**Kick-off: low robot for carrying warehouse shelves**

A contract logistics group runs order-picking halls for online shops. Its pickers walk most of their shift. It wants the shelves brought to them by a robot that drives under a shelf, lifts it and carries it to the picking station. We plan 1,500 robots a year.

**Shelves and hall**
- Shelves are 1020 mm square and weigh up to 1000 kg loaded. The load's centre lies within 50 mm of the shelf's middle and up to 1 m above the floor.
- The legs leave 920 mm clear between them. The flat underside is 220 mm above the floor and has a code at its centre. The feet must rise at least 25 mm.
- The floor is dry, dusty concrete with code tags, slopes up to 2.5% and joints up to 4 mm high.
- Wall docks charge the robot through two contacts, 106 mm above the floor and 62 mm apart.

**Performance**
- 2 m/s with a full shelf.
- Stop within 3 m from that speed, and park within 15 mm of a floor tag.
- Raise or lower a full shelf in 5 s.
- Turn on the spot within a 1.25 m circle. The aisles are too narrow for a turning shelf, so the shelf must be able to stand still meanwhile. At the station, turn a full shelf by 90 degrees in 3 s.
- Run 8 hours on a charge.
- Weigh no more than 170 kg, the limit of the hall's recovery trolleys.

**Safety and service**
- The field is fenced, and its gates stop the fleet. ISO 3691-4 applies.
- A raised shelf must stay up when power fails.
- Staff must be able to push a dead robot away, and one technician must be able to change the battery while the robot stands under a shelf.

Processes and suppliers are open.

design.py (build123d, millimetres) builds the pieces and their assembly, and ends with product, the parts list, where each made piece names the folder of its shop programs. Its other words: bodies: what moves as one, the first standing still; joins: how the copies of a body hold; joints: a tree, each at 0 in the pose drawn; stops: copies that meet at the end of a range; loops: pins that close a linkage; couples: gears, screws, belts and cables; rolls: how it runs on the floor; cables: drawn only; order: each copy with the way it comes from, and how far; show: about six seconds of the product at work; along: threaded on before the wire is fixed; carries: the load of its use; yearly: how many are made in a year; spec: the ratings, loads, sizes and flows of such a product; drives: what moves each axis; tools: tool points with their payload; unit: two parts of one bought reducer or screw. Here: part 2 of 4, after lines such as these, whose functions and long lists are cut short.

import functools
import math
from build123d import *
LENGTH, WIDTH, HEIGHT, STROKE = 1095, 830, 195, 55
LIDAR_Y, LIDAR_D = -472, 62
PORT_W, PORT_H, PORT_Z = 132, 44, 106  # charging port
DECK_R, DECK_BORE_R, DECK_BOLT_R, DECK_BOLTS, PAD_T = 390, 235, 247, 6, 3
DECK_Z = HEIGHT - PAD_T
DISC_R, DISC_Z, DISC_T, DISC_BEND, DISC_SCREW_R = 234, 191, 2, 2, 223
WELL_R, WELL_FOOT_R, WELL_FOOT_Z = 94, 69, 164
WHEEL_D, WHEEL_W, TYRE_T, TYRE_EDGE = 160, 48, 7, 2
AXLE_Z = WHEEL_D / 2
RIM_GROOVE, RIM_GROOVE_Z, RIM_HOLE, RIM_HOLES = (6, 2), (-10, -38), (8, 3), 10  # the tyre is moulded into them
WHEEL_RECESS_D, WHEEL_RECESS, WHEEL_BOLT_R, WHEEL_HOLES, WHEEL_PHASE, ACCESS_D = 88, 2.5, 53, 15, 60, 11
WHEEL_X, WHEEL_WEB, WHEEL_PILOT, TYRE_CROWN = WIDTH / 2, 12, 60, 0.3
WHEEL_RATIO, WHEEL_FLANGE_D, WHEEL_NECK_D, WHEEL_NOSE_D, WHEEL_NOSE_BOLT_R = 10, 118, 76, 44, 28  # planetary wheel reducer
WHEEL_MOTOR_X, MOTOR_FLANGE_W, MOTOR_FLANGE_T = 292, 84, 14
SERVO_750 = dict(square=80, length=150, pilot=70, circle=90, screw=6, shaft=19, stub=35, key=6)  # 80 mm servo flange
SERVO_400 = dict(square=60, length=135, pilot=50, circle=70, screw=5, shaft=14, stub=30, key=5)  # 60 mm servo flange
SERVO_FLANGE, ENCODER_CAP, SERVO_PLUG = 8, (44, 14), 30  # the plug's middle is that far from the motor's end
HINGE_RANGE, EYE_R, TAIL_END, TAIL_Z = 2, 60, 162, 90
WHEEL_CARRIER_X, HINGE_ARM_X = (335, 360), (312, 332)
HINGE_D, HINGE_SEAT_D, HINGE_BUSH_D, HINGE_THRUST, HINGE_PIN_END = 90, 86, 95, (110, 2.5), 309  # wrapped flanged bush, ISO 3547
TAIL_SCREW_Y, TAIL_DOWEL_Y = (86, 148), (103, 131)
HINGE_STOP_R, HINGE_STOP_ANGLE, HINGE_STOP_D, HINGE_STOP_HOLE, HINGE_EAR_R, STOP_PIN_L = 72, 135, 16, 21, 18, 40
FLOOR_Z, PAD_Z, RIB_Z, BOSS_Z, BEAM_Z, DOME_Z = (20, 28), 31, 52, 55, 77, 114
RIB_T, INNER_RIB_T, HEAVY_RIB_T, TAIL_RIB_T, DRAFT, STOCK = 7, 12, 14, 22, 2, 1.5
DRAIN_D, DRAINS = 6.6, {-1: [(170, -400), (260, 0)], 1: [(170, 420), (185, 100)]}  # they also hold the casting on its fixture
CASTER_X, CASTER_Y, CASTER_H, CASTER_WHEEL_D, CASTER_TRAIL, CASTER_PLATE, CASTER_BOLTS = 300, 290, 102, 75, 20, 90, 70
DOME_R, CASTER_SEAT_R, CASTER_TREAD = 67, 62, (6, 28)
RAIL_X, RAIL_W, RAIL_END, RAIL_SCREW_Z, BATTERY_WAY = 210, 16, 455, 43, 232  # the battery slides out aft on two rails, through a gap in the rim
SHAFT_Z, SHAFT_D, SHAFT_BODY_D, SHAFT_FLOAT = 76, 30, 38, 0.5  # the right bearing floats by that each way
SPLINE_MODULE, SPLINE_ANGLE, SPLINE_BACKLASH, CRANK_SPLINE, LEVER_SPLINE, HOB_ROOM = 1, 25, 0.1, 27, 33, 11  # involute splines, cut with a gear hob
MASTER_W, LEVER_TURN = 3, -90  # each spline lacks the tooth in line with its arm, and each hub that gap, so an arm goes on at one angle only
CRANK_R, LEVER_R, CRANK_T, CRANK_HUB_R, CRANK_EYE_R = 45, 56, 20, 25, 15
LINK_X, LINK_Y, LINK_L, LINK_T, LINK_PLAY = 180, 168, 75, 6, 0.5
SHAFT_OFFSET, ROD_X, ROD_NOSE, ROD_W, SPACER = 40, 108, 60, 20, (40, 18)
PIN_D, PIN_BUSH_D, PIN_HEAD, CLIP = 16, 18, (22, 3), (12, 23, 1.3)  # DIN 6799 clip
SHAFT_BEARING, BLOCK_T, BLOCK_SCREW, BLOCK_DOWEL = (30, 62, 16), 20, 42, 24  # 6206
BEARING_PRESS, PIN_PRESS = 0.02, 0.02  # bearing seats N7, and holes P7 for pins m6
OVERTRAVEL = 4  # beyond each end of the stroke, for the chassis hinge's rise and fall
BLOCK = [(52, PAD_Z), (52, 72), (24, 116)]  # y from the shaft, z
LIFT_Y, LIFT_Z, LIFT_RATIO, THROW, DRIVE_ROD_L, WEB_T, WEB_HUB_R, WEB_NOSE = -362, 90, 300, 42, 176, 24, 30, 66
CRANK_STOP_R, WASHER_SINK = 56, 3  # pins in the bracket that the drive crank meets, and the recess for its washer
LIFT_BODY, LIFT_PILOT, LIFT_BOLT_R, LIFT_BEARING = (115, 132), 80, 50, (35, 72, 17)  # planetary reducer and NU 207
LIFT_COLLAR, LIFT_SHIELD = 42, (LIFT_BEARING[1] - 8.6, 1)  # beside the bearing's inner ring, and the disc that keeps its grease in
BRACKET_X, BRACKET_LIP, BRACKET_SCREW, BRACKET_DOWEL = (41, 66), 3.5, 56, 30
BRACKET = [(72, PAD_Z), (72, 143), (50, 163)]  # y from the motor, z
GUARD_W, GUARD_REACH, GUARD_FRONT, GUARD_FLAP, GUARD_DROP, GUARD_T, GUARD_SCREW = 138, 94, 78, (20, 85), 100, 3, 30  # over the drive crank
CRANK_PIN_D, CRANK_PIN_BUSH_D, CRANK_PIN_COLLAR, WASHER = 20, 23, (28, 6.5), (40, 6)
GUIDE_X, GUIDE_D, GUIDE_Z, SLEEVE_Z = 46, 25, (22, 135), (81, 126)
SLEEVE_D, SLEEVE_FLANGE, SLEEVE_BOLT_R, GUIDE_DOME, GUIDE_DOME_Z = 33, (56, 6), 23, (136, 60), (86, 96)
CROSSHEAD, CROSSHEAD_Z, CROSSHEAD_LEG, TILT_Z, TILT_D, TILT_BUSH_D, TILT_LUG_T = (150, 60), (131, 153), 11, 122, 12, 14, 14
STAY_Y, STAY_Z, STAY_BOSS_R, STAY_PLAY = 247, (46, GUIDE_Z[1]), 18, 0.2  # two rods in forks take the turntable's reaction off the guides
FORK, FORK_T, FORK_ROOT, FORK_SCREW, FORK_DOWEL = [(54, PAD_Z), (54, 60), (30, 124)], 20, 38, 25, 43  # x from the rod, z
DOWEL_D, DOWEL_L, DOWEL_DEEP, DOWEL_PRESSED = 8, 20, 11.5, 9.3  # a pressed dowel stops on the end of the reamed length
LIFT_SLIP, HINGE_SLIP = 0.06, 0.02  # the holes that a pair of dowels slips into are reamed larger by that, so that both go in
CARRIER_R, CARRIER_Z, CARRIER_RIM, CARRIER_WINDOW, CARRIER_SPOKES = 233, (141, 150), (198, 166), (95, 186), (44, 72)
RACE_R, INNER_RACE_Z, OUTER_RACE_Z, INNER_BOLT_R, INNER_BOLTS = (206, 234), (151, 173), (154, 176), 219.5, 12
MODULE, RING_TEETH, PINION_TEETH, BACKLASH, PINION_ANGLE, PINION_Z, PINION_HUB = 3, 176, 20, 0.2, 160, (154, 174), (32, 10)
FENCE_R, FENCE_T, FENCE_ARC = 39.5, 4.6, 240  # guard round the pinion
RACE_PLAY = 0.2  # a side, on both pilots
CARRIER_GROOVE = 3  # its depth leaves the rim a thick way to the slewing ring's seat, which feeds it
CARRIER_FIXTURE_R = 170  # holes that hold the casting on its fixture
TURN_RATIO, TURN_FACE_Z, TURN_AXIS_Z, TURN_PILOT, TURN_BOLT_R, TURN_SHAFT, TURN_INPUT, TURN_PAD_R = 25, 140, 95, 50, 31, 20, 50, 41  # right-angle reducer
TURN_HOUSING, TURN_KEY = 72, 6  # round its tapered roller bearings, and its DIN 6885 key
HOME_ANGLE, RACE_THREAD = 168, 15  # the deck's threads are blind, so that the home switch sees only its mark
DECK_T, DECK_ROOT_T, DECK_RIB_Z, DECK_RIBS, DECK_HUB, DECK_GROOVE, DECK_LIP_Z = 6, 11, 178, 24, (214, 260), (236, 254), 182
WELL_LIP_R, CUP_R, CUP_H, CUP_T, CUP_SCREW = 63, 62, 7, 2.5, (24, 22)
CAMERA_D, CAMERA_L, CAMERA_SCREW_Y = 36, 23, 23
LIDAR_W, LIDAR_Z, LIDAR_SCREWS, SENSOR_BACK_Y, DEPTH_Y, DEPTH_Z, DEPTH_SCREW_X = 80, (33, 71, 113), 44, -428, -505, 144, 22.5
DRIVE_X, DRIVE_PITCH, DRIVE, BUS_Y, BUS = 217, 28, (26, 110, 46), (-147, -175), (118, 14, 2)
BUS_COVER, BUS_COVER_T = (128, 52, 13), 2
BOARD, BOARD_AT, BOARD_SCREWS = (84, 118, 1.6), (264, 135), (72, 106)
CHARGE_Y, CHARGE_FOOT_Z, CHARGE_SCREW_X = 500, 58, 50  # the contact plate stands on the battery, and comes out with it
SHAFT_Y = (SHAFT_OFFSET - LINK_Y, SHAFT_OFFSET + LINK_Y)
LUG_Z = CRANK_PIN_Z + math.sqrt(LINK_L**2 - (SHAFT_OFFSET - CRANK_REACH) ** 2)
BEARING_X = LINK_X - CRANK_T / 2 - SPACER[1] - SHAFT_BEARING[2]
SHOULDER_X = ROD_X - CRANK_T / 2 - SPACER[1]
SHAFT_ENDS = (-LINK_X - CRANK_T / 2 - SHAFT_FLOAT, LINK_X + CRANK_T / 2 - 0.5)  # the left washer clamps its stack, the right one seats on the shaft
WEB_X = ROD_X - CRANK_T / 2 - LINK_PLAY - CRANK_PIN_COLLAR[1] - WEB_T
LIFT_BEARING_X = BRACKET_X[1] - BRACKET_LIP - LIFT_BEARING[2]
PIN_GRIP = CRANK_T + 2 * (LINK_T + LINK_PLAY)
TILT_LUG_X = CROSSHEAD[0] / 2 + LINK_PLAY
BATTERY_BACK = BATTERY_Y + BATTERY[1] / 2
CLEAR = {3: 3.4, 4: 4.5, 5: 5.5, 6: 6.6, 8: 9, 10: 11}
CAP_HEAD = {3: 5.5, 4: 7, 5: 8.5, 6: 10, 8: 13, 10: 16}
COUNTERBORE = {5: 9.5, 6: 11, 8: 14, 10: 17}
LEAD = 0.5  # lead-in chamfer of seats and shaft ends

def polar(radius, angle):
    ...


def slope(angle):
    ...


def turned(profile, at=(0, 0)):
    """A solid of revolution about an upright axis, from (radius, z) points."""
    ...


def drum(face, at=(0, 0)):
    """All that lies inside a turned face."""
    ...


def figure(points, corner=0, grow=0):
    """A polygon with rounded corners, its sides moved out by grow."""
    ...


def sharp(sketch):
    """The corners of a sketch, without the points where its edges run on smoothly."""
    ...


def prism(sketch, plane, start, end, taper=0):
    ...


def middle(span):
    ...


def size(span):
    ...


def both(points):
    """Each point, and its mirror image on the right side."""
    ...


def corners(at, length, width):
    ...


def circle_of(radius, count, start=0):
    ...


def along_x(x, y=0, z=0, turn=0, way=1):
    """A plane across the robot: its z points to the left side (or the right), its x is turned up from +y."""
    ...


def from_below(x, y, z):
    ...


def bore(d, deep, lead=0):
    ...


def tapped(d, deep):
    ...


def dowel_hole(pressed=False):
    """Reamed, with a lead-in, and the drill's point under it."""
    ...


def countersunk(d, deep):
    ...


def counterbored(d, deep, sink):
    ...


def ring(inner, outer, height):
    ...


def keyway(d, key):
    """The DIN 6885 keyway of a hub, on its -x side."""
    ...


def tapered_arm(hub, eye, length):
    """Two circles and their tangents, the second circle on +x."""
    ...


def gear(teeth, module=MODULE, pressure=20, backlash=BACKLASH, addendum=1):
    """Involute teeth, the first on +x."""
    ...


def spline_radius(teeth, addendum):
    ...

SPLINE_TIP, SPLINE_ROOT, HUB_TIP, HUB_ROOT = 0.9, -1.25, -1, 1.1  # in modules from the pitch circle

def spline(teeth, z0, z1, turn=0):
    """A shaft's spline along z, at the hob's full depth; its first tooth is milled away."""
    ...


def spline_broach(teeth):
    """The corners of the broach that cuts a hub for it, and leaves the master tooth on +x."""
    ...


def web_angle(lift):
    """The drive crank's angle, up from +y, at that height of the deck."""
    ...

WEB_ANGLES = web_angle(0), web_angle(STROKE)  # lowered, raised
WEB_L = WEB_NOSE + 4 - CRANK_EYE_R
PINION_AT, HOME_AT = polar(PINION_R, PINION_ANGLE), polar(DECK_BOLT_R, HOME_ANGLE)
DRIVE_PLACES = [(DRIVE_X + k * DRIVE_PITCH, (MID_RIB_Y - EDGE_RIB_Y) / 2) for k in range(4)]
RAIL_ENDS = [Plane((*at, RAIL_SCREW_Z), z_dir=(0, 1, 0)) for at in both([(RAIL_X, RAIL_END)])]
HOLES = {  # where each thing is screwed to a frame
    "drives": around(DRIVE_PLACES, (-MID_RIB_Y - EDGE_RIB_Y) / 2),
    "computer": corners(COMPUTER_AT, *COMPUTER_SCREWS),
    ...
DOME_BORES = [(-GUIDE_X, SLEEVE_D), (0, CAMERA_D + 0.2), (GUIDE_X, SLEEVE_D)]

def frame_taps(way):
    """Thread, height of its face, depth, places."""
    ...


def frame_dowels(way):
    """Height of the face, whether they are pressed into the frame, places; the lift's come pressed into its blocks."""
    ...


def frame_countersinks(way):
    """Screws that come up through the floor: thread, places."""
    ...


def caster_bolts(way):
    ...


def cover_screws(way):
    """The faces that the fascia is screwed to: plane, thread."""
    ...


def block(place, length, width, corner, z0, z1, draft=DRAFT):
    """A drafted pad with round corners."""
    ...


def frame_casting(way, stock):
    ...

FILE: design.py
def frame(way):
    holes = [Pos(*at, z) * (tapped(d, deep) if deep else bore(d, 12.5)) for d, z, deep, places in frame_taps(way) for at in places]
    holes += [Pos(*at, z) * (dowel_hole(True) if pressed else bore(DOWEL_D + LIFT_SLIP, 12, LEAD)) for z, pressed, places in frame_dowels(way) for at in places]
    holes += [from_below(*at, FLOOR_Z[0]) * countersunk(d, 12) for d, places in frame_countersinks(way) for at in places]
    holes += [Pos(*at, DOME_Z) * bore(8, 12.5) for at in caster_bolts(way)] + [face * tapped(d, 11) for face, d in cover_screws(way)]
    holes += [Pos(*at, FLOOR_Z[1]) * bore(DRAIN_D, 9) for at in both(DRAINS[way])]
    if way < 0:
        holes += [Pos(x, 0, GUIDE_DOME_Z[1]) * bore(d, 12, LEAD) for x, d in DOME_BORES]
    flats = [prism(figure([(-60, -20), (60, -20), (60, 20), (-60, 20)]), Plane(face.origin, x_dir=(0, 0, 1), z_dir=face.z_dir), 0, 5) for face, d in cover_screws(way)]
    if way > 0:
        holes += [face * tapped(6, 15) for face in RAIL_ENDS]
        flats += [Pos(face.origin.X, RAIL_END, PAD_Z) * Box(RAIL_W + 6, 5, RIB_Z, align=(Align.CENTER, Align.MIN, Align.MIN)) for face in RAIL_ENDS]
    with BuildPart() as part:
        add(frame_casting(way, 0))
        add(holes + flats, mode=Mode.SUBTRACT)
    return part.part


def make_front_frame():
    return frame(-1)


def make_rear_frame():
    return frame(1)


# ---- wheel drive and chassis hinge
def wheel_holes():
    """The holes of a wheel: every third lets a driver through to the reducer's own screws."""
    holes = circle_of(WHEEL_BOLT_R, WHEEL_HOLES)
    return holes[::3], [at for k, at in enumerate(holes) if k % 3]


def hub_profile():
    """Radius and z; the wheel's outer face is z = 0."""
    rim, inside, pilot, recess = WHEEL_D / 2 - TYRE_T, WHEEL_FLANGE_D / 2 + 3, WHEEL_PILOT / 2, WHEEL_RECESS_D / 2
    face = [(0, -WHEEL_RECESS), (recess - WHEEL_RECESS, -WHEEL_RECESS), (recess, 0), (rim, 0)]
    back = [(inside + 1, -WHEEL_W), (inside, 1 - WHEEL_W), (inside, -WHEEL_WEB), (pilot + LEAD, -WHEEL_WEB), (pilot, LEAD - WHEEL_WEB), (pilot, 3.5 - WHEEL_WEB), (0, 3.5 - WHEEL_WEB)]
    return [*face, (rim, -WHEEL_W), *back]


def rim_holes():
    """Each faces out of the rim."""
    return [Plane((*at, -WHEEL_W / 2), z_dir=at) for at in circle_of(WHEEL_D / 2 - TYRE_T, RIM_HOLES)]


def tyre_keys():
    """Two grooves hold the tyre sideways, and a row of holes carries its torque."""
    rim, (width, deep), (d, sunk) = WHEEL_D / 2 - TYRE_T, RIM_GROOVE, RIM_HOLE
    peg = drum([(d / 2, -sunk), (d / 2, 1)])
    return [*[Pos(0, 0, z - width / 2) * ring(2 * (rim - deep), 2 * (rim + 1), width) for z in RIM_GROOVE_Z], *[hole * peg for hole in rim_holes()]]


def make_wheel_hub():
    access, screws = wheel_holes()
    with BuildPart() as part:
        add(turned(hub_profile()))
        add(tyre_keys(), mode=Mode.SUBTRACT)
        with Locations(*access):
            add(bore(ACCESS_D, WHEEL_WEB + 1), mode=Mode.SUBTRACT)
        with Locations(*screws):
            add(counterbored(5, WHEEL_WEB + 1, 5.5), mode=Mode.SUBTRACT)
    return part.part


def make_tyre():
    tread, rim = WHEEL_D / 2, WHEEL_D / 2 - TYRE_T
    with BuildPart() as part:
        with BuildSketch(Plane.XZ) as section:
            Polygon((rim, 0), (rim, -WHEEL_W), (tread - TYRE_CROWN, -WHEEL_W), (tread, -WHEEL_W / 2), (tread - TYRE_CROWN, 0), align=None)
            fillet(section.vertices().group_by(Axis.X)[1], TYRE_EDGE)
        revolve(axis=Axis.Z)
        add(tyre_keys())
    return part.part


def tail_plate(way, thick, ear):
    """An eye round the axle with a tail that stands on the frame; x is the robot's y, and the axle is the origin."""
    with BuildPart() as part:
        with BuildSketch() as sketch:
            Circle(EYE_R)
            with Locations((0, BOSS_Z - AXLE_Z)):
                Rectangle(TAIL_END, TAIL_Z - BOSS_Z, align=(Align.MIN if way > 0 else Align.MAX, Align.MIN))
            with Locations(Rot(0, 0, HINGE_STOP_ANGLE) * Pos(HINGE_STOP_R / 2, 0)):
                SlotCenterToCenter(HINGE_STOP_R, 2 * ear)
            fillet(sharp(sketch), 7)
        extrude(amount=thick)
        for y in TAIL_SCREW_Y:
            add(Plane((way * y, TAIL_Z - AXLE_Z, thick / 2), z_dir=(0, 1, 0)) * bore(CLEAR[10], TAIL_Z - BOSS_Z + 1), mode=Mode.SUBTRACT)
        for y in TAIL_DOWEL_Y:
            add(Plane((way * y, BOSS_Z - AXLE_Z, thick / 2), z_dir=(0, -1, 0)) * dowel_hole(), mode=Mode.SUBTRACT)
    return part.part


def through_seat(d, thick):
    """A bore through a plate that lies on z = 0, with a lead-in at each end."""
    return drum([(d / 2 + LEAD, 0), (d / 2, LEAD), (d / 2, thick - LEAD), (d / 2 + LEAD, thick)])


def make_wheel_carrier():
    thick = size(WHEEL_CARRIER_X)
    with BuildPart() as part:
        add(tail_plate(-1, thick, HINGE_EAR_R))
        add(through_seat(HINGE_SEAT_D, thick), mode=Mode.SUBTRACT)
        with PolarLocations(WHEEL_BOLT_R, WHEEL_HOLES // 3, WHEEL_PHASE):
            Hole(3)
        with PolarLocations(HINGE_STOP_R, 1, HINGE_STOP_ANGLE):
            Hole(HINGE_STOP_HOLE / 2)
    return part.part


def make_hinge_arm():
    thick = size(HINGE_ARM_X)
    with BuildPart() as part:
        add(tail_plate(1, thick, HINGE_EAR_R))
        add(through_seat(HINGE_BUSH_D, thick), mode=Mode.SUBTRACT)
        with PolarLocations(HINGE_STOP_R, 1, HINGE_STOP_ANGLE):
            Hole((HINGE_STOP_D - PIN_PRESS) / 2)
    return part.part


def hinge_pin_profile():
    """Its shoulder is z = 0; the wheel reducer's neck passes through it, and the bore closes a little as the pin is pressed in."""
    seat, run, inside = HINGE_SEAT_D / 2 + 0.045, HINGE_D / 2 - 0.04, WHEEL_NECK_D / 2 + 0.03
    top, end = size(WHEEL_CARRIER_X) - 0.5, HINGE_PIN_END - WHEEL_CARRIER_X[0]
    outside = [(seat - LEAD, top), (seat, top - LEAD), (seat, 0), (run, 0), (run, end + 1), (run - 1, end)]
    return [*outside, (inside + LEAD, end), (inside, end + LEAD), (inside, top - LEAD), (inside + LEAD, top)]


def make_hinge_pin():
    with BuildPart() as part:
        add(turned(hinge_pin_profile()))
    return part.part


def make_hinge_bush():
    with BuildPart() as part:
        add(ring(HINGE_D, HINGE_BUSH_D, size(HINGE_ARM_X)).moved(Pos(0, 0, -size(HINGE_ARM_X))))
        add(ring(HINGE_D, *HINGE_THRUST))
    return part.part


def make_motor_flange():
    """The motor's face is z = 0."""
    with BuildPart() as part:
        with BuildSketch():
            RectangleRounded(MOTOR_FLANGE_W, MOTOR_FLANGE_W, 8)
        extrude(amount=MOTOR_FLANGE_T)
        Hole(WHEEL_NOSE_D / 2)
        add(from_below(0, 0, 0) * bore(SERVO_750["pilot"], 3.5, LEAD), mode=Mode.SUBTRACT)
        add([from_below(*at, 0) * counterbored(5, MOTOR_FLANGE_T, 9) for at in circle_of(WHEEL_NOSE_BOLT_R, 4)], mode=Mode.SUBTRACT)
        with PolarLocations(SERVO_750["circle"] / 2, 4, 45):
            Hole(SERVO_750["screw"] / 2)
    return part.part


def servo_case(servo):
    """The flange's face is z = 0, the shaft points up, and the plug stands on the +x side."""
    square, length = servo["square"], servo["length"]
    with BuildPart() as part:
        with BuildSketch():
            RectangleRounded(square, square, 4)
        extrude(amount=-SERVO_FLANGE)
        with BuildSketch(Plane.XY.offset(-SERVO_FLANGE)):
            Rectangle(square, square)
            Rectangle(*[servo["circle"] - CAP_HEAD[servo["screw"]] - 2] * 2, rotation=45, mode=Mode.INTERSECT)
        extrude(amount=SERVO_FLANGE + ENCODER_CAP[1] - length)
        Cylinder(ENCODER_CAP[0] / 2, length, align=(Align.CENTER, Align.CENTER, Align.MAX))
        Cylinder(servo["pilot"] / 2 - 0.01, 3, align=(Align.CENTER, Align.CENTER, Align.MIN))
        with Locations((square / 2 + 5, 0, SERVO_PLUG - length)):
            Box(16, 18, 30)
        with PolarLocations(servo["circle"] / 2, 4, 45):
            Cylinder(CLEAR[servo["screw"]] / 2, 2 * SERVO_FLANGE + 1, mode=Mode.SUBTRACT)
        add(drum([(square / 4 + 0.3, -80.3), (square / 4 + 0.3, -19.7), (servo["shaft"] / 2 + 0.05, -19.7), (servo["shaft"] / 2 + 0.05, 4)]), mode=Mode.SUBTRACT)
    return part.part


def servo_rotor(servo):
    with BuildPart() as part:
        add(drum([(servo["square"] / 4, -80), (servo["square"] / 4, -20), (servo["shaft"] / 2, -20), (servo["shaft"] / 2, servo["stub"])]))
        add(prism(keyway(servo["shaft"] - 0.6, servo["key"]), Plane.XY, 8, servo["stub"] - 2))
    return part.part


SUN_R, WHEEL_SUN, LIFT_SUN = 7, 34, 60


def reducer_input(servo, sun=0):
    """The hollow input shaft of a reducer, with its sun wheel; the motor's face is z = 0."""
    with BuildPart() as part:
        add(drum([(servo["shaft"] / 2 + 7, 5), (servo["shaft"] / 2 + 7, servo["stub"] + 5), *[(SUN_R, servo["stub"] + z) for z in (5, 5 + sun) * bool(sun)]]))
        add(drum([(servo["shaft"] / 2, 4), (servo["shaft"] / 2, servo["stub"] + 0.3)]), mode=Mode.SUBTRACT)
        add(prism(keyway(servo["shaft"], servo["key"]), Plane.XY, 4, servo["stub"]), mode=Mode.SUBTRACT)
    return part.part


def input_room(servo, pilot=True):
    room = [(servo["shaft"] / 2 + 7.05, 3.5), (servo["shaft"] / 2 + 7.05, servo["stub"] + 5.3)]
    return drum([(servo["pilot"] / 2, 0), (servo["pilot"] / 2, 3.5), *room] if pilot else room)


WHEEL_SEAT = WHEEL_X - WHEEL_WEB - WHEEL_CARRIER_X[1]  # the reducer's output face, from its mounting face
WHEEL_NECK = WHEEL_CARRIER_X[1] - WHEEL_MOTOR_X - MOTOR_FLANGE_T


def make_wheel_reducer():
    """Its mounting face is z = 0."""
    neck, body = WHEEL_NECK_D / 2 - 0.02, WHEEL_BOLT_R - 7
    with BuildPart() as part:
        add(drum([(WHEEL_NOSE_D / 2 - 0.01, -WHEEL_NECK - 3), (WHEEL_NOSE_D / 2 - 0.01, -WHEEL_NECK), (neck, -WHEEL_NECK), (neck, 0), (WHEEL_FLANGE_D / 2, 0), (WHEEL_FLANGE_D / 2, 8), (body, 8), (body, WHEEL_SEAT - 12.3)]))
        add(input_room(SERVO_750, False).moved(Pos(0, 0, -WHEEL_NECK - MOTOR_FLANGE_T)), mode=Mode.SUBTRACT)
        add(drum([(SUN_R + 0.3, -28), (SUN_R + 0.3, -14.3), (33.3, -14.3), (33.3, 20.3), (30.05, 20.3), (30.05, WHEEL_SEAT)]), mode=Mode.SUBTRACT)
        with Locations(*[(*at, 8) for at in wheel_holes()[0]]):
            add(bore(CLEAR[6], 9), mode=Mode.SUBTRACT)
        add([from_below(*at, -WHEEL_NECK) * bore(5, 12) for at in circle_of(WHEEL_NOSE_BOLT_R, 12)], mode=Mode.SUBTRACT)
    return part.part


def make_wheel_output():
    access, screws = wheel_holes()
    with BuildPart() as part:
        add(drum([(SUN_R + 0.3, WHEEL_SUN - 27.7), (SUN_R + 0.3, -14), (33, -14), (33, 20), (30, 20), (30, WHEEL_SEAT - 12), (WHEEL_FLANGE_D / 2, WHEEL_SEAT - 12), (WHEEL_FLANGE_D / 2, WHEEL_SEAT), (WHEEL_PILOT / 2 - 0.01, WHEEL_SEAT), (WHEEL_PILOT / 2 - 0.01, WHEEL_SEAT + 3)]))
        for places, d in ((access, ACCESS_D), (screws, 5)):
            with Locations(*[(*at, WHEEL_SEAT) for at in places]):
                add(bore(d, 12.1), mode=Mode.SUBTRACT)
    return part.part


CASTER_PLATE_T, CASTER_AXLE, CASTER_AXLE_D = 6, CASTER_WHEEL_D / 2 - CASTER_H, 15


def make_caster_plate():
    """Its top face is z = 0."""
    with BuildPart() as part:
        with BuildSketch():
            RectangleRounded(CASTER_PLATE, CASTER_PLATE, 9)
            with GridLocations(CASTER_BOLTS, CASTER_BOLTS, 2, 2):
                Circle(CLEAR[8] / 2, mode=Mode.SUBTRACT)
        extrude(amount=-CASTER_PLATE_T)
        add(drum([(40, -17), (40, -CASTER_PLATE_T)]))
        add(drum([(30.1, -18), (30.1, -12.1), (35.1, -12.1), (35.1, -3.95)]), mode=Mode.SUBTRACT)
    return part.part


def make_caster_fork():
    with BuildPart() as part:
        add(drum([(38, -23), (38, -17.3), (30, -17.3), (30, -12), (35, -12), (35, -4)]))
        side = [(-22, -22), (32, -22), (CASTER_TRAIL + CASTER_AXLE_D, CASTER_AXLE - CASTER_AXLE_D), (CASTER_TRAIL - CASTER_AXLE_D, CASTER_AXLE - CASTER_AXLE_D)]
        add(prism(figure(side, 3), Plane.YZ, 0.3 - CASTER_TREAD[0], CASTER_TREAD[0] - 0.3))
        with Locations(along_x(0, CASTER_TRAIL, CASTER_AXLE)):
            Cylinder(CASTER_AXLE_D / 2 + 0.05, 2 * CASTER_TREAD[0], mode=Mode.SUBTRACT)
    return part.part


def make_caster_wheels():
    """The pair on their axle."""
    r, (inner, outer) = CASTER_WHEEL_D / 2, CASTER_TREAD
    half = [(CASTER_AXLE_D / 2, inner), (r - 1, inner), (r, inner + 1), (r, outer - 1), (r - 1, outer)]
    return drum([*[(x, -z) for x, z in half[::-1]], *half])


# ---- lift
SHAFT_SPLINES = [  # teeth, from, to, angle of the missing tooth; z is the robot's x
    (CRANK_SPLINE, SHAFT_ENDS[0], CRANK_T / 2 - LINK_X + 1, 0),
    (LEVER_SPLINE, ROD_X - CRANK_T / 2 - 1, ROD_X + CRANK_T / 2 - 0.5, LEVER_TURN),
    (CRANK_SPLINE, LINK_X - CRANK_T / 2 - 1, SHAFT_ENDS[1], 0),
]
SHAFT_NECKS = [  # radius, from, to; the hob runs out in them
    (spline_radius(CRANK_SPLINE, SPLINE_ROOT) - 0.05, SHAFT_SPLINES[0][2], SHAFT_SPLINES[0][2] + HOB_ROOM),
    (SHAFT_D / 2, SHAFT_SPLINES[1][1] - HOB_ROOM, SHAFT_SPLINES[1][1]),
    (spline_radius(CRANK_SPLINE, SPLINE_ROOT) - 0.05, SHAFT_SPLINES[2][1] - HOB_ROOM, SHAFT_SPLINES[2][1]),
]
SHAFT_SHOULDERS = (SHAFT_FLOAT - BEARING_X, SHOULDER_X)


def make_cross_shaft():
    (right, left), seat, land = SHAFT_SHOULDERS, SHAFT_D / 2, spline_radius(LEVER_SPLINE, SPLINE_TIP)
    steps = [(seat, SHAFT_NECKS[0][2], right), (SHAFT_BODY_D / 2, right, left), (land, left, SHAFT_NECKS[1][1]), (seat, SHAFT_SPLINES[1][2], SHAFT_NECKS[2][1])]
    with BuildPart() as part:
        add([drum([(radius, z0), (radius, z1)]) for radius, z0, z1 in steps + SHAFT_NECKS])
        add([spline(*teeth) for teeth in SHAFT_SPLINES])
        add([Pos(0, 0, SHAFT_ENDS[1]) * tapped(8, 18), from_below(0, 0, SHAFT_ENDS[0]) * tapped(8, 18)], mode=Mode.SUBTRACT)
    return part.part


def splined_arm(outline, thick, teeth, eye_at, eye_d):
    with BuildPart() as part:
        with BuildSketch():
            add(outline)
            Polygon(*spline_broach(teeth), align=None, mode=Mode.SUBTRACT)
        extrude(amount=thick)
        add([through_seat(2 * spline_radius(teeth, HUB_TIP), thick), Pos(eye_at, 0) * through_seat(eye_d, thick)], mode=Mode.SUBTRACT)
    return part.part


def make_crank():
    return splined_arm(tapered_arm(CRANK_HUB_R, CRANK_EYE_R, CRANK_R), CRANK_T, CRANK_SPLINE, CRANK_R, PIN_BUSH_D)


def make_lever():
    """It is the same from both faces; the shaft's spline sets it square to the cranks."""
    return splined_arm(tapered_arm(CRANK_HUB_R, CRANK_EYE_R, LEVER_R), CRANK_T, LEVER_SPLINE, LEVER_R, PIN_BUSH_D)


def rod_outline(eyes):
    """A bar along x with an eye at each (x, radius)."""
    with BuildSketch() as sketch:
        with Locations((eyes[0][0], 0)):
            Rectangle(eyes[-1][0] - eyes[0][0], ROD_W, align=(Align.MIN, Align.CENTER))
        for x, radius in eyes:
            with Locations((x, 0)):
                Circle(radius)
        fillet(sharp(sketch), 12)
    return sketch.sketch


def pinned_plate(outline, pins):
    with BuildPart() as part:
        add(prism(outline, Plane.XY, 0, LINK_T))
        with Locations(*[(x, 0) for x in pins]):
            add(through_seat(PIN_D, LINK_T), mode=Mode.SUBTRACT)
    return part.part


LINK_PINS, COUPLING_PINS = (0, LINK_L), (-ROD_NOSE, 0, size(SHAFT_Y))


def make_link_plate():
    return pinned_plate(rod_outline([(x, CRANK_EYE_R) for x in LINK_PINS]), LINK_PINS)


def make_coupling_plate():
    """As wide as its eyes all along: the pair buckles at 20 kN, and carries 8 at most."""
    first, *_, last = COUPLING_PINS
    with BuildSketch() as outline:
        with Locations((middle((first, last)), 0)):
            SlotCenterToCenter(last - first, 2 * CRANK_EYE_R)
    return pinned_plate(outline.sketch, COUPLING_PINS)


def make_drive_rod():
    with BuildPart() as part:
        add(prism(rod_outline([(0, CRANK_EYE_R + 4), (DRIVE_ROD_L, CRANK_EYE_R)]), Plane.XY, 0, CRANK_T))
        add([through_seat(CRANK_PIN_BUSH_D, CRANK_T), Pos(DRIVE_ROD_L, 0) * through_seat(PIN_BUSH_D, CRANK_T)], mode=Mode.SUBTRACT)
    return part.part


def make_drive_crank():
    """Its nose passes the two limit switches; its washer is sunk, so that the drive rod swings over it."""
    with BuildPart() as part:
        add(splined_arm(tapered_arm(WEB_HUB_R, CRANK_EYE_R, WEB_L), WEB_T, LEVER_SPLINE, THROW, CRANK_PIN_D))
        add(Pos(0, 0, WEB_T) * bore(WASHER[0] + 1, WASHER_SINK), mode=Mode.SUBTRACT)
    return part.part


def link_pin_profile():
    """The head bears on z = 0."""
    shank, head, groove, end = PIN_D / 2 - 0.02, PIN_HEAD[0] / 2, CLIP[0] / 2, PIN_GRIP + CLIP[2] + 0.05
    return [(shank - 1, -end - 3.5), (shank, -end - 2.5), (shank, -end), (groove, -end), (groove, -PIN_GRIP), (shank, -PIN_GRIP), (shank, 0), (head, 0), (head, PIN_HEAD[1] - LEAD), (head - LEAD, PIN_HEAD[1])]


def make_link_pin():
    with BuildPart() as part:
        add(drum(link_pin_profile()))
    return part.part


def crank_pin_profile():
    """Its collar bears on z = 0."""
    seat, run, collar = CRANK_PIN_D / 2 + 0.025, CRANK_PIN_D / 2 - 0.02, CRANK_PIN_COLLAR[0] / 2
    top = CRANK_PIN_COLLAR[1] + CRANK_T + 2 * LINK_PLAY
    return [(seat - LEAD, 1 - WEB_T), (seat, 1 + LEAD - WEB_T), (seat, 0), (collar, 0), (collar, CRANK_PIN_COLLAR[1]), (run, CRANK_PIN_COLLAR[1]), (run, top - LEAD), (run - LEAD, top)]


def make_crank_pin():
    with BuildPart() as part:
        add(drum(crank_pin_profile()))
        add(Pos(0, 0, crank_pin_profile()[-1][1]) * tapped(8, 18), mode=Mode.SUBTRACT)
    return part.part


def make_end_washer():
    with BuildPart() as part:
        add(drum([(WASHER[0] / 2, 0), (WASHER[0] / 2, WASHER[1] - 1), (WASHER[0] / 2 - 1, WASHER[1])]))
        add(Pos(0, 0, WASHER[1]) * countersunk(8, WASHER[1] + 1), mode=Mode.SUBTRACT)
    return part.part


def make_spacer():
    return ring(SHAFT_D + 0.2, *SPACER)


def make_lever_spacer():
    """It passes over the lever's spline."""
    return ring(2 * spline_radius(LEVER_SPLINE, SPLINE_TIP) + 0.2, SPACER[0] + 2, SPACER[1])

def crank_spacer_profile():
    inside, collar, shield, top = LIFT_BEARING[0] / 2 + 0.1, LIFT_COLLAR / 2, LIFT_SHIELD[0] / 2, WEB_X - LIFT_BEARING_X - LIFT_BEARING[2]
    return [(inside, 0), (collar, 0), (collar, LIFT_SHIELD[1]), (shield, LIFT_SHIELD[1]), (shield, top), (inside, top)]


def make_crank_spacer():
    with BuildPart() as part:
        add(turned(crank_spacer_profile()))
    return part.part


def standing_plate(outline, thick, screw, dowel, axis_z, corner=15):
    """A plate that stands on a frame's pad and is screwed from below; its bore is the origin."""
    half = [(y, z - axis_z) for y, z in outline]
    with BuildPart() as part:
        with BuildSketch() as sketch:
            Polygon(*half, *[(-y, z) for y, z in half[::-1]], align=None)
            fillet(sketch.vertices().filter_by(lambda v: v.Y > half[0][1] + 1), corner)
        extrude(amount=thick)
        for way in (1, -1):
            add(Plane((way * screw, half[0][1], thick / 2), z_dir=(0, -1, 0)) * tapped(10, 22), mode=Mode.SUBTRACT)
            add(Plane((way * dowel, half[0][1], thick / 2), z_dir=(0, -1, 0)) * dowel_hole(True), mode=Mode.SUBTRACT)
    return part.part


def make_bearing_block():
    with BuildPart() as part:
        add(standing_plate(BLOCK, BLOCK_T, BLOCK_SCREW, BLOCK_DOWEL, SHAFT_Z))
        Hole(SHAFT_BEARING[1] / 2 - 4)
        add(from_below(0, 0, 0) * bore(SHAFT_BEARING[1] - BEARING_PRESS, SHAFT_BEARING[2], LEAD), mode=Mode.SUBTRACT)
    return part.part


def limit_places():
    return [polar(WEB_NOSE, angle) for angle in WEB_ANGLES]


def crank_stop_places():
    """The drive crank's flanks meet these pins at the ends of the overtravel, short of its dead centres."""
    aside = math.degrees(math.acos((WEB_HUB_R - CRANK_EYE_R) / WEB_L) - math.acos((WEB_HUB_R + HINGE_STOP_D / 2) / CRANK_STOP_R))
    return [polar(CRANK_STOP_R, web_angle(-OVERTRAVEL) + aside), polar(CRANK_STOP_R, web_angle(STROKE + OVERTRAVEL) - aside)]


def make_lift_bracket():
    """The reducer's face is z = 0."""
    thick = size(BRACKET_X)
    with BuildPart() as part:
        add(standing_plate(BRACKET, thick, BRACKET_SCREW, BRACKET_DOWEL, LIFT_Z))
        Hole(LIFT_BEARING[1] / 2 - 4)
        add([from_below(0, 0, 0) * bore(LIFT_BEARING[1] - BEARING_PRESS, thick - BRACKET_LIP), from_below(0, 0, 0) * bore(LIFT_PILOT, LIFT_BEARING_X - BRACKET_X[0], LEAD)], mode=Mode.SUBTRACT)
        with Locations(*[(*at, thick) for at in circle_of(LIFT_BOLT_R, 4, 45)]):
            add(counterbored(8, thick + 1, 9), mode=Mode.SUBTRACT)
        with Locations(*limit_places()):
            Hole(4)
        add([Pos(*at, thick) * bore(HINGE_STOP_D - PIN_PRESS, thick + 1, LEAD) for at in crank_stop_places()], mode=Mode.SUBTRACT)
        add([Plane((way * GUARD_SCREW, BRACKET[2][1] - LIFT_Z, thick / 2), z_dir=(0, 1, 0)) * tapped(5, 11) for way in (1, -1)], mode=Mode.SUBTRACT)
    return part.part


LIFT_STUB = WEB_X + WEB_T - WASHER_SINK - 0.5 - BRACKET_X[0]


def make_lift_reducer():
    """Its mounting face is z = 0, and its motor hangs below."""
    body, length = LIFT_BODY[0] / 2, LIFT_BODY[1]
    with BuildPart() as part:
        add(drum([(body, 26 - length), (body, 0), (LIFT_PILOT / 2 - 0.01, 0), (LIFT_PILOT / 2 - 0.01, 4)]))
        with BuildSketch(Plane.XY.offset(-length)):
            RectangleRounded(MOTOR_FLANGE_W, MOTOR_FLANGE_W, 8)
        extrude(amount=26)
        add(Pos(0, 0, -length) * input_room(SERVO_750), mode=Mode.SUBTRACT)
        add(drum([(SUN_R + 0.3, 40 - length), (SUN_R + 0.3, -50.3), (35.3, -50.3), (35.3, -19.7), (LIFT_COLLAR / 2 + 0.05, -19.7), (LIFT_COLLAR / 2 + 0.05, 5)]), mode=Mode.SUBTRACT)
        add([Pos(*at) * bore(8, 18) for at in circle_of(LIFT_BOLT_R, 4, 45)], mode=Mode.SUBTRACT)
        add([from_below(*at, -length) * bore(6, 15) for at in circle_of(SERVO_750["circle"] / 2, 4, 45)], mode=Mode.SUBTRACT)
    return part.part


def make_lift_output():
    collar, shaft, journal = LIFT_BEARING_X - BRACKET_X[0], LIFT_BEARING[0] / 2, WEB_X - BRACKET_X[0] - 1
    with BuildPart() as part:
        add(drum([(SUN_R + 0.3, LIFT_SUN + 40.3 - LIFT_BODY[1]), (SUN_R + 0.3, -50), (35, -50), (35, -20), (LIFT_COLLAR / 2, -20), (LIFT_COLLAR / 2, collar), (shaft, collar), (shaft, journal)]))
        add(spline(LEVER_SPLINE, journal, LIFT_STUB))
        add(Pos(0, 0, LIFT_STUB) * bore(8, 19), mode=Mode.SUBTRACT)
    return part.part


def rod_profile(span):
    """Its lower end, which leads into sleeve or fork, is z = 0."""
    rod, top = GUIDE_D / 2 - 0.025, size(span)
    return [(rod - 1, 0), (rod, 2), (rod, top - LEAD), (rod - LEAD, top)]


def hanging_rod(span):
    with BuildPart() as part:
        add(drum(rod_profile(span)))
        add(Pos(0, 0, size(span)) * tapped(10, 21), mode=Mode.SUBTRACT)
    return part.part


def make_guide_rod():
    return hanging_rod(GUIDE_Z)


def make_stay_rod():
    return hanging_rod(STAY_Z)


def make_stay_fork():
    """Its foot is y = 0. The slot holds the rod sideways, and lets it rise and lean with the carrier."""
    half, root, top = (GUIDE_D + STAY_PLAY) / 2, FORK_ROOT - PAD_Z, FORK[-1][1] - PAD_Z
    with BuildPart() as part:
        add(standing_plate(FORK, FORK_T, FORK_SCREW, FORK_DOWEL, PAD_Z, 6))
        with BuildSketch() as slot:
            side = [(half, root), (half, top - 2), (half + 1.5, top + 1)]
            Polygon(*side, *[(-x, y) for x, y in side[::-1]], align=None)
            fillet(slot.vertices().group_by(Axis.Y)[0], 4.5)
        extrude(amount=FORK_T, mode=Mode.SUBTRACT)
    return part.part


def make_guide_sleeve():
    """Its flange bears on z = 0."""
    with BuildPart() as part:
        add(Pos(0, 0, SLEEVE_Z[0] - GUIDE_DOME_Z[1]) * ring(GUIDE_D, SLEEVE_D - 0.02, size(SLEEVE_Z)))
        with BuildSketch():
            Circle(SLEEVE_FLANGE[0] / 2)
            Circle(GUIDE_D / 2, mode=Mode.SUBTRACT)
            with PolarLocations(SLEEVE_BOLT_R, 2, 90):
                Circle(CLEAR[5] / 2, mode=Mode.SUBTRACT)
        extrude(amount=SLEEVE_FLANGE[1])
    return part.part


def make_crosshead():
    """Its underside between the legs is z = 0."""
    top, pivot = size(CROSSHEAD_Z), TILT_Z - CROSSHEAD_Z[0]
    foot = pivot - TILT_D + 1
    with BuildPart() as part:
        with BuildSketch(Plane.XY.offset(foot)):
            RectangleRounded(*CROSSHEAD, 6)
        extrude(amount=top - foot)
        Box(CROSSHEAD[0] - 2 * CROSSHEAD_LEG, CROSSHEAD[1], -foot, align=(Align.CENTER, Align.CENTER, Align.MAX), mode=Mode.SUBTRACT)
        Hole(CAMERA_D / 2 + 0.1)
        for at in both([(GUIDE_X, 0)]):
            add([from_below(*at, 0) * bore(GUIDE_D, GUIDE_Z[1] - CROSSHEAD_Z[0], LEAD), Pos(*at, top) * counterbored(10, top, 10.5)], mode=Mode.SUBTRACT)
        add([from_below(*at, 0) * tapped(4, 10) for at in HOLES["camera"]], mode=Mode.SUBTRACT)
        add([Pos(*at, top) * tapped(3, 8) for at in both([CUP_SCREW]) + both([(CUP_SCREW[0], -CUP_SCREW[1])])], mode=Mode.SUBTRACT)
        with Locations(along_x(0, 0, pivot)):
            add(Pos(0, 0, -CROSSHEAD[0] / 2) * through_seat(TILT_BUSH_D, CROSSHEAD[0]), mode=Mode.SUBTRACT)
    return part.part


# ---- carrier and turntable
LUG_PLACES = corners((0, 0), 2 * LINK_X, 2 * LINK_Y)
TILT_LUG_PLACES = both([(TILT_LUG_X + TILT_LUG_T / 2, 0)])
LUG_BORES = [(LUG_PLACES, LUG_Z, CRANK_T, PIN_BUSH_D), (TILT_LUG_PLACES, TILT_Z, TILT_LUG_T, TILT_D - PIN_PRESS)]
STAY_PLACES = [(0, -STAY_Y), (0, STAY_Y)]


def lug(at, thick, pin_z, radius, stock):
    """A lug that hangs under the carrier; its two cheeks are milled, and its cast tip leads into its fork."""
    with BuildSketch() as side:
        with Locations(Location((at[1], CARRIER_Z[0] + 1), -90)):
            add(tapered_arm(radius + 4, radius, CARRIER_Z[0] + 1 - pin_z))
        with Locations((at[1], CARRIER_Z[0] + 1)):
            Rectangle(100, 100, align=(Align.CENTER, Align.MIN), mode=Mode.SUBTRACT)
    cheek, low = thick / 2 + stock, pin_z - radius - 1
    lean = (CARRIER_Z[0] - low) * slope(DRAFT) * bool(stock)
    flank = [(thick / 2 - 2, low), (cheek, low + 2 * (2 + stock)), (cheek + lean, CARRIER_Z[0] + 2)]
    with BuildPart() as part:
        add(prism(side.sketch, Plane.YZ, at[0] - thick, at[0] + thick))
        add(prism(figure([(at[0] + way * x, z) for way in (1, -1) for x, z in flank[::way]]), Plane.XZ, -250, 250), mode=Mode.INTERSECT)
    return part.part


def carrier_outline():
    with BuildSketch() as sketch:
        Circle(CARRIER_R)
        for at, radius in [*[(at, 27) for at in LUG_PLACES], *[(at, STAY_BOSS_R + 3) for at in STAY_PLACES], (PINION_AT, TURN_PAD_R + 2), (HOME_AT, 14)]:
            with Locations(Location(Vector(at) * 0.85, math.degrees(math.atan2(at[1], at[0])))):
                SlotCenterToCenter(Vector(at).length * 0.3, 2 * radius)
        fillet(sharp(sketch), 3)
    return sketch.sketch


def carrier_windows():
    with BuildSketch() as sketch:
        Circle(CARRIER_WINDOW[1])
        Circle(CARRIER_WINDOW[0], mode=Mode.SUBTRACT)
        Rectangle(CARRIER_SPOKES[0], 500, mode=Mode.SUBTRACT)
        Rectangle(500, CARRIER_SPOKES[1], mode=Mode.SUBTRACT)
        fillet(sharp(sketch), 12)
    return sketch.sketch


def carrier_opening(stock):
    with BuildSketch() as sketch:
        RectangleRounded(2 * (TILT_LUG_X - stock), CROSSHEAD[1] + 10 - 2 * stock, 7)
    return sketch.sketch


def carrier_groove():
    """Under the rim, to keep the wall even."""
    low, inside, outside = CARRIER_Z[0], CARRIER_RIM[0], RACE_R[0]
    return turned([(inside - 6, low - 1), (inside + 1, low + CARRIER_GROOVE), (outside - 1, low + CARRIER_GROOVE), (outside + 8, low - 1)])


def pinion_fence():
    """It reaches up to the deck, and is open only toward the ring gear."""
    with BuildPart() as part:
        with BuildSketch(Plane.XY.offset(CARRIER_Z[1] - 1)):
            SlotArc(CenterArc(PINION_AT, FENCE_R, PINION_ANGLE - FENCE_ARC / 2, FENCE_ARC), FENCE_T)
        extrude(amount=PINION_Z[1] - CARRIER_Z[1] + 1, taper=DRAFT)
    return part.part


@functools.cache
def carrier_casting(stock):
    (low, web), (rim, rim_z), seat = CARRIER_Z, CARRIER_RIM, INNER_RACE_Z[0] + stock
    pilot = RACE_R[0] - RACE_PLAY + stock
    with BuildPart() as part:
        add(prism(carrier_outline(), Plane.XY, low, web, DRAFT))
        add(turned([(rim - 3, web - 1), (rim - 0.5, web + 1.5), (rim, rim_z), (pilot - 1 - stock / 4, rim_z), (pilot - stock / 3, rim_z - 1), (pilot, seat), (CARRIER_R - 2, seat), (CARRIER_R - 1, web - 1)]))
        add(Pos(*PINION_AT) * drum([*[(TURN_PAD_R - 2.1, TURN_FACE_Z - stock)] * bool(stock), (TURN_PAD_R - 2, TURN_FACE_Z), (TURN_PAD_R, low + 0.5)]))
        add(drum([(TURN_PILOT / 2 - stock - 0.5, low - 5), (TURN_PILOT / 2 - stock, web + 1)], PINION_AT), mode=Mode.SUBTRACT)
        add([pinion_fence(), *[drum([(STAY_BOSS_R - 0.6 - stock / 17, CROSSHEAD_Z[0] - stock), (STAY_BOSS_R, low + 0.2)], at) for at in STAY_PLACES]])
        add(carrier_groove(), mode=Mode.SUBTRACT)
        add(prism(carrier_windows(), Plane.XY, low - 0.5, web + 1, -DRAFT), mode=Mode.SUBTRACT)
        add(prism(carrier_opening(stock), Plane.XY, low - 0.5, web + 1, -DRAFT * bool(stock)), mode=Mode.SUBTRACT)
        add([lug(at, CRANK_T, LUG_Z, CRANK_EYE_R, stock) for at in LUG_PLACES] + [lug(at, TILT_LUG_T, TILT_Z, TILT_D, stock) for at in TILT_LUG_PLACES])
    return part.part


def make_carrier():
    low, web = CARRIER_Z
    with BuildPart() as part:
        add(carrier_casting(0))
        with Locations(*[(*at, INNER_RACE_Z[0]) for at in circle_of(INNER_BOLT_R, INNER_BOLTS)]):
            add(bore(CLEAR[8], 12), mode=Mode.SUBTRACT)
        with Locations(PINION_AT):
            Hole(TURN_PILOT / 2)
            with Locations(*[(*at, web) for at in circle_of(TURN_BOLT_R, 4, 45)]):
                add(countersunk(5, 12), mode=Mode.SUBTRACT)
        with Locations(HOME_AT):
            Hole(4)
        with PolarLocations(CARRIER_FIXTURE_R, 4):
            Hole(DRAIN_D / 2)
        for places, z, thick, d in LUG_BORES:
            add([along_x(x + math.copysign(thick / 2, x), y, z, 0, math.copysign(1, x)) * bore(d, thick + 0.5, LEAD) for x, y in places], mode=Mode.SUBTRACT)
        for at in STAY_PLACES:
            add([from_below(*at, CROSSHEAD_Z[0]) * bore(GUIDE_D, STAY_Z[1] - CROSSHEAD_Z[0], LEAD), Pos(*at, web) * countersunk(10, web - STAY_Z[1] + 1)], mode=Mode.SUBTRACT)
    return part.part


def make_inner_race():
    """The slewing ring's fixed race, on z = 0."""
    rise = OUTER_RACE_Z[0] - INNER_RACE_Z[0]
    inside, gap, high = RACE_R[0], RACE_R[1] - 0.1, size(INNER_RACE_Z)
    with BuildPart() as part:
        add(turned([(inside + LEAD, 0), (gap, 0), (gap, rise + 5), (gap - 5, rise + 10), (gap, rise + 15), (gap, high), (inside, high), (inside, LEAD)]))
        add([from_below(*at, 0) * bore(8, 18) for at in circle_of(INNER_BOLT_R, INNER_BOLTS)], mode=Mode.SUBTRACT)
    return part.part


def make_outer_race():
    """The toothed race, on z = 0."""
    with BuildPart() as part:  # its balls are a ridge
        extrude(gear(RING_TEETH).rotate(Axis.Z, PINION_ANGLE + 180 / RING_TEETH), size(OUTER_RACE_Z), (0, 0, 1))
        add(drum([(RACE_R[1], 0), (RACE_R[1], 5), (RACE_R[1] - 5, 10), (RACE_R[1], 15), (RACE_R[1], size(OUTER_RACE_Z))]), mode=Mode.SUBTRACT)
        add([Pos(*at, size(OUTER_RACE_Z)) * bore(8, RACE_THREAD) for at in DECK_BOLT_PLACES], mode=Mode.SUBTRACT)
        add(from_below(*HOME_AT, 0) * bore(10, 5), mode=Mode.SUBTRACT)  # the home switch's mark
    return part.part


TURN_COLLAR, TURN_STUB, PINION_SINK = 4, 26, (26, 7.5)


def make_pinion():
    """Its hub stands on z = 0."""
    top = PINION_HUB[1] + size(PINION_Z)
    with BuildPart() as part:
        extrude(Pos(0, 0, PINION_HUB[1]) * gear(PINION_TEETH), size(PINION_Z), (0, 0, 1))
        add(drum([(PINION_HUB[0] / 2, 0), (PINION_HUB[0] / 2, PINION_HUB[1])]))
        Hole(TURN_SHAFT / 2)
        add([Pos(0, 0, top) * bore(*PINION_SINK), prism(keyway(TURN_SHAFT, TURN_KEY), Plane.XY, 0, top)], mode=Mode.SUBTRACT)
    return part.part


TURN_MOTOR_FACE = Plane((TURN_INPUT, 0, TURN_AXIS_Z - TURN_FACE_Z), x_dir=(0, -1, 0), z_dir=(-1, 0, 0))


def make_turn_reducer():
    """Its mounting face is z = 0, and its motor stands out along +x."""
    square, axis = SERVO_400["square"], TURN_AXIS_Z - TURN_FACE_Z
    with BuildPart() as part:
        add(drum([(TURN_HOUSING / 2, axis + square / 2), (TURN_HOUSING / 2, 0), (TURN_PILOT / 2 - 0.01, 0), (TURN_PILOT / 2 - 0.01, 3)]))
        with Locations((-square / 2, 0, axis)):
            Box(square / 2 + TURN_INPUT, square + 1, square + 1, align=(Align.MIN, Align.CENTER, Align.CENTER))
        add([TURN_MOTOR_FACE * input_room(SERVO_400), drum([(20.3, axis + 14.7), (20.3, -12), (14.05, -12), (14.05, 4)]), drum([(14.3, axis - 10.3), (14.3, axis + 15)])], mode=Mode.SUBTRACT)
        add([Pos(*at) * bore(5, 10) for at in circle_of(TURN_BOLT_R, 4, 45)], mode=Mode.SUBTRACT)
        add([TURN_MOTOR_FACE * (from_below(*at, 0) * bore(5, 12)) for at in circle_of(SERVO_400["circle"] / 2, 4, 45)], mode=Mode.SUBTRACT)
    return part.part


def make_turn_output():
    axis, shaft = TURN_AXIS_Z - TURN_FACE_Z, TURN_SHAFT / 2 - 0.02
    with BuildPart() as part:
        add(drum([(14, axis - 10), (14, axis + 15), (20, axis + 15), (20, -12.3), (14, -12.3), (14, TURN_COLLAR), (shaft, TURN_COLLAR), (shaft, TURN_STUB - LEAD), (shaft - LEAD, TURN_STUB)]))
        with Locations((0, 0, TURN_COLLAR + 1)):
            Box(TURN_SHAFT / 2 + 2.5, TURN_KEY - 0.05, TURN_STUB - TURN_COLLAR - 2, align=(Align.MAX, Align.CENTER, Align.MIN))
        add(Pos(0, 0, TURN_STUB) * bore(6, 16), mode=Mode.SUBTRACT)
    return part.part


DECK_BOLT_PLACES = circle_of(DECK_BOLT_R, DECK_BOLTS, 30)
DECK_SPIGOT = (RACE_R[1] - 6, OUTER_RACE_Z[1] - 2)


@functools.cache
def deck_casting(stock):
    (inside, hub), under, seat, lip = DECK_HUB, DECK_Z - DECK_T, OUTER_RACE_Z[1] - stock, DISC_Z - DISC_T
    pilot = RACE_R[1] - RACE_PLAY + stock
    with BuildPart() as part:
        with BuildSketch(Plane.XZ) as section:
            top = [(DECK_R, DECK_RIB_Z), (DECK_R - 0.5, DECK_Z), (DECK_BORE_R + 0.1, DECK_Z), (DECK_BORE_R, lip), (inside - 0.8 * stock, lip), (inside - stock, DECK_LIP_Z)]
            spigot = [(DECK_SPIGOT[0] - 1, DECK_LIP_Z), DECK_SPIGOT, (pilot - 0.2 * stock, DECK_SPIGOT[1]), (pilot, seat)]
            groove = [(DECK_GROOVE[0], seat), (DECK_GROOVE[0] + 0.5, under), (DECK_GROOVE[1] - 0.5, under), (DECK_GROOVE[1], seat), (hub, seat)]
            Polygon(*top, *spigot, *groove, (hub + 0.2, DECK_Z - DECK_ROOT_T), (DECK_R - DECK_T - 0.5, under), (DECK_R - DECK_T, DECK_RIB_Z), align=None)
            fillet(section.vertices().filter_by(lambda v: abs(v.Y - under) < 0.01), 2)
        revolve(axis=Axis.Z)
        with BuildSketch(Plane.XY.offset(under + 1)):
            with PolarLocations(DECK_BORE_R, DECK_RIBS, 180 / DECK_RIBS):
                Rectangle(DECK_R - DECK_BORE_R - 3, DECK_T, align=(Align.MIN, Align.CENTER))
        extrude(amount=DECK_RIB_Z + 1 - under - 1, taper=3)
        with Locations(*DECK_BOLT_PLACES):
            add(drum([(COUNTERBORE[8] / 2 + 5 - stock / 25, seat), (COUNTERBORE[8] / 2 + 5.45, under + 1)]))
            add(drum([(CLEAR[8] / 2 - 1.3, DECK_SPIGOT[1]), (CLEAR[8] / 2 - 1, under - 1.5), (COUNTERBORE[8] / 2 - 1.3, under - 1.5), (COUNTERBORE[8] / 2 - 1, DECK_Z)]), mode=Mode.SUBTRACT)
    return part.part


def make_deck():
    with BuildPart() as part:
        add(deck_casting(0))
        with Locations(*[(*at, DECK_Z) for at in DECK_BOLT_PLACES]):
            add(counterbored(8, 17, 8.5), mode=Mode.SUBTRACT)
        with Locations(*[(*at, DISC_Z - DISC_T) for at in circle_of(DISC_SCREW_R, DECK_BOLTS, 30)]):
            add(bore(3, 8), mode=Mode.SUBTRACT)
    return part.part


def make_deck_pad():
    with BuildPart() as part:
        with BuildSketch():
            Circle(DECK_R - 0.5)
            Circle(DECK_BORE_R, mode=Mode.SUBTRACT)
            with PolarLocations(DECK_BOLT_R, DECK_BOLTS, 30):
                Circle(COUNTERBORE[8] / 2, mode=Mode.SUBTRACT)
        extrude(amount=PAD_T)
    return part.part


def make_inner_disc():
    drop = DISC_T * slope(math.degrees(math.atan2(DISC_Z - WELL_FOOT_Z, WELL_R - WELL_FOOT_R)) / 2)
    with BuildPart() as part:
        with BuildSketch(Plane.XZ) as section:
            upper = [(WELL_LIP_R, WELL_FOOT_Z), (WELL_FOOT_R, WELL_FOOT_Z), (WELL_R, DISC_Z), (DISC_R, DISC_Z)]
            lower = [(r + drop * (0 < k < 3), z - DISC_T) for k, (r, z) in enumerate(upper)]
            Polygon(*upper, *lower[::-1], align=None)
            for at, radius in ((upper[1], DISC_BEND), (lower[1], DISC_BEND + DISC_T), (upper[2], DISC_BEND + DISC_T), (lower[2], DISC_BEND)):
                fillet(section.vertices().sort_by_distance((*at, 0))[0], radius)
        revolve(axis=Axis.Z)
        with Locations(*[(*at, DISC_Z) for at in circle_of(DISC_SCREW_R, DECK_BOLTS, 30)]):
            add(countersunk(3, DISC_T + 1), mode=Mode.SUBTRACT)
    return part.part


def make_camera_well():
    """The cup under the disc's opening; it stands on z = 0."""
    with BuildPart() as part:
        with BuildSketch(Plane.XZ) as section:
            Polygon((CAMERA_D / 2 + 0.5, 0), (CUP_R, 0), (CUP_R + 0.5, CUP_H), (CUP_R + 0.5 - CUP_T, CUP_H), (CUP_R - CUP_T, CUP_T), (CAMERA_D / 2 + 0.6, CUP_T), align=None)
            fillet(section.vertices().sort_by_distance((CUP_R - CUP_T, CUP_T, 0))[0], 1.5)
        revolve(axis=Axis.Z)
        with GridLocations(2 * CUP_SCREW[0], 2 * CUP_SCREW[1], 2, 2):
            Hole(CLEAR[3] / 2)
    return part.part


# ---- brackets, busbars and the board
def bent_strip(points, thick, width):
    """A strip bent along (y, z) points on its middle plane, with an inside radius of one thickness."""
    with BuildPart() as part:
        with BuildSketch(Plane.YZ):
            with BuildLine():
                FilletPolyline(*points, radius=1.5 * thick)
                offset(amount=thick / 2, side=Side.BOTH, kind=Kind.INTERSECTION)
            make_face()
            for (y, z), (u, v) in ((points[0], points[1]), (points[-1], points[-2])):
                with Locations(Location((y, z), math.degrees(math.atan2(z - v, y - u)))):
                    Rectangle(thick, 2 * thick, align=(Align.MIN, Align.CENTER), mode=Mode.SUBTRACT)
        extrude(amount=width / 2, both=True)
    return part.part


SENSOR_T, SENSOR_W, CHARGE_T, CHARGE_W, CHARGE_HOLE, CHARGE_BOLTS, CONTACT_X = 2, 60, 3, 124, 24, 100, 31
SENSOR_BEND = [(LIDAR_Y - 30, PAD_Z + 1), (SENSOR_BACK_Y - 1, PAD_Z + 1), (SENSOR_BACK_Y - 1, DEPTH_Z - 1), (DEPTH_Y - 11, DEPTH_Z - 1)]
CHARGE_BEND = [(BATTERY_BACK + 1.5, CHARGE_FOOT_Z - 10), (BATTERY_BACK + 1.5, CHARGE_FOOT_Z + 18), (CHARGE_Y - 1.5, CHARGE_FOOT_Z + 18), (CHARGE_Y - 1.5, PORT_Z + 24)]
CHARGE_FEET = [Plane((*at, CHARGE_FOOT_Z), z_dir=(0, 1, 0)) for at in both([(CHARGE_SCREW_X, BATTERY_BACK + CHARGE_T)])]


def make_sensor_bracket():
    with BuildPart() as part:
        add(bent_strip(SENSOR_BEND, SENSOR_T, SENSOR_W))
        add([Pos(*at, LIDAR_Z[0]) * bore(CLEAR[4], 3) for at in HOLES["lidar"]], mode=Mode.SUBTRACT)
        add([Pos(*at, DEPTH_Z) * bore(CLEAR[3], 3) for at in both([(DEPTH_SCREW_X, DEPTH_Y)])], mode=Mode.SUBTRACT)
    return part.part


def make_charge_bracket():
    with BuildPart() as part:
        add(bent_strip(CHARGE_BEND, CHARGE_T, CHARGE_W))
        add([foot * bore(CLEAR[5], 4) for foot in CHARGE_FEET], mode=Mode.SUBTRACT)
        for x, d in ((-CHARGE_BOLTS / 2, CLEAR[5]), (0, CHARGE_HOLE), (CHARGE_BOLTS / 2, CLEAR[5])):
            add(Plane((x, CHARGE_Y, PORT_Z), z_dir=(0, 1, 0)) * bore(d, 4), mode=Mode.SUBTRACT)
    return part.part


GUARD_BENDS = [[(0, GUARD_T / 2), (reach - GUARD_T / 2, GUARD_T / 2), (reach - GUARD_T / 2, GUARD_DROP)] for reach in (GUARD_REACH, GUARD_FRONT)]
GUARD_HOLES = both([(GUARD_SCREW, size(BRACKET_X) / 2)])


def make_crank_guard():
    """It lies on its roof, with one wall outboard and one in front; the drive rod leaves at the back."""
    with BuildPart() as part:
        add(bent_strip(GUARD_BENDS[0], GUARD_T, GUARD_W))
        add(Pos(0, middle(GUARD_FLAP)) * Rot(0, 0, 90) * bent_strip(GUARD_BENDS[1], GUARD_T, size(GUARD_FLAP)))
        add([Pos(*at, GUARD_T) * bore(CLEAR[5], 4) for at in GUARD_HOLES], mode=Mode.SUBTRACT)
    return part.part


FEED_AT = BUS[0] - BUS[1]
BUS_HOLES = [*[(k * DRIVE_PITCH, 0, CLEAR[4]) for k in range(len(DRIVE_PLACES))], (FEED_AT, 0, CLEAR[5])]  # x, y, diameter


def make_busbar():
    with BuildPart() as part:
        with BuildSketch():
            with Locations((FEED_AT / 2, 0)):
                RectangleRounded(*BUS[:2], 2)
            for x, y, d in BUS_HOLES:
                with Locations((x, y)):
                    Circle(d / 2, mode=Mode.SUBTRACT)
        extrude(amount=BUS[2])
    return part.part


COVER_HOLES = [(x - DRIVE_X - FEED_AT / 2, 0) for x, _ in DRIVE_PLACES[1::2]]


def bus_cover_body(inset):
    return block(Pos(), BUS_COVER[0] - 2 * inset, BUS_COVER[1] - 2 * inset, 4 - inset, 0, BUS_COVER[2] - inset, 1)


def make_bus_cover():
    """It stands on the drives, on z = 0, with a wall between the two bars."""
    with BuildPart() as part:
        add(bus_cover_body(0))
        add(bus_cover_body(BUS_COVER_T), mode=Mode.SUBTRACT)
        with BuildSketch(Plane.XY.offset(BUS_COVER[2] - 1)):
            Rectangle(BUS_COVER[0] - BUS_COVER_T, 1.6)
            with Locations(*COVER_HOLES):
                Circle(4.5)
        extrude(amount=1 - BUS_COVER[2], taper=0.7)
        with Locations(*COVER_HOLES):
            add(drum([(CLEAR[4] / 2 + 0.15, 0), (CLEAR[4] / 2, BUS_COVER[2] - BUS_COVER_T), (CLEAR[4] / 2, BUS_COVER[2])]), mode=Mode.SUBTRACT)
    return part.part


BOARD_PLUGS = {  # the middle of each plug
    "supply": (-18, 49), "precharge": (-33, 32), "contactor": (-32, 0), "safety": (-16, -50), "computer": (14, -50),
    "rear right light": (33, 38), "rear left light": (33, 26), "front left light": (33, 14), "front right light": (33, 2),
    "rescue": (35, -18), "brake release": (35, -35), "rear stop": (14, 49),
}


def make_power_board():
    with BuildPart() as part:
        with BuildSketch():
            Rectangle(*BOARD[:2])
            with GridLocations(*BOARD_SCREWS, 2, 2):
                Circle(1.6, mode=Mode.SUBTRACT)
        extrude(amount=BOARD[2])
    return part.part
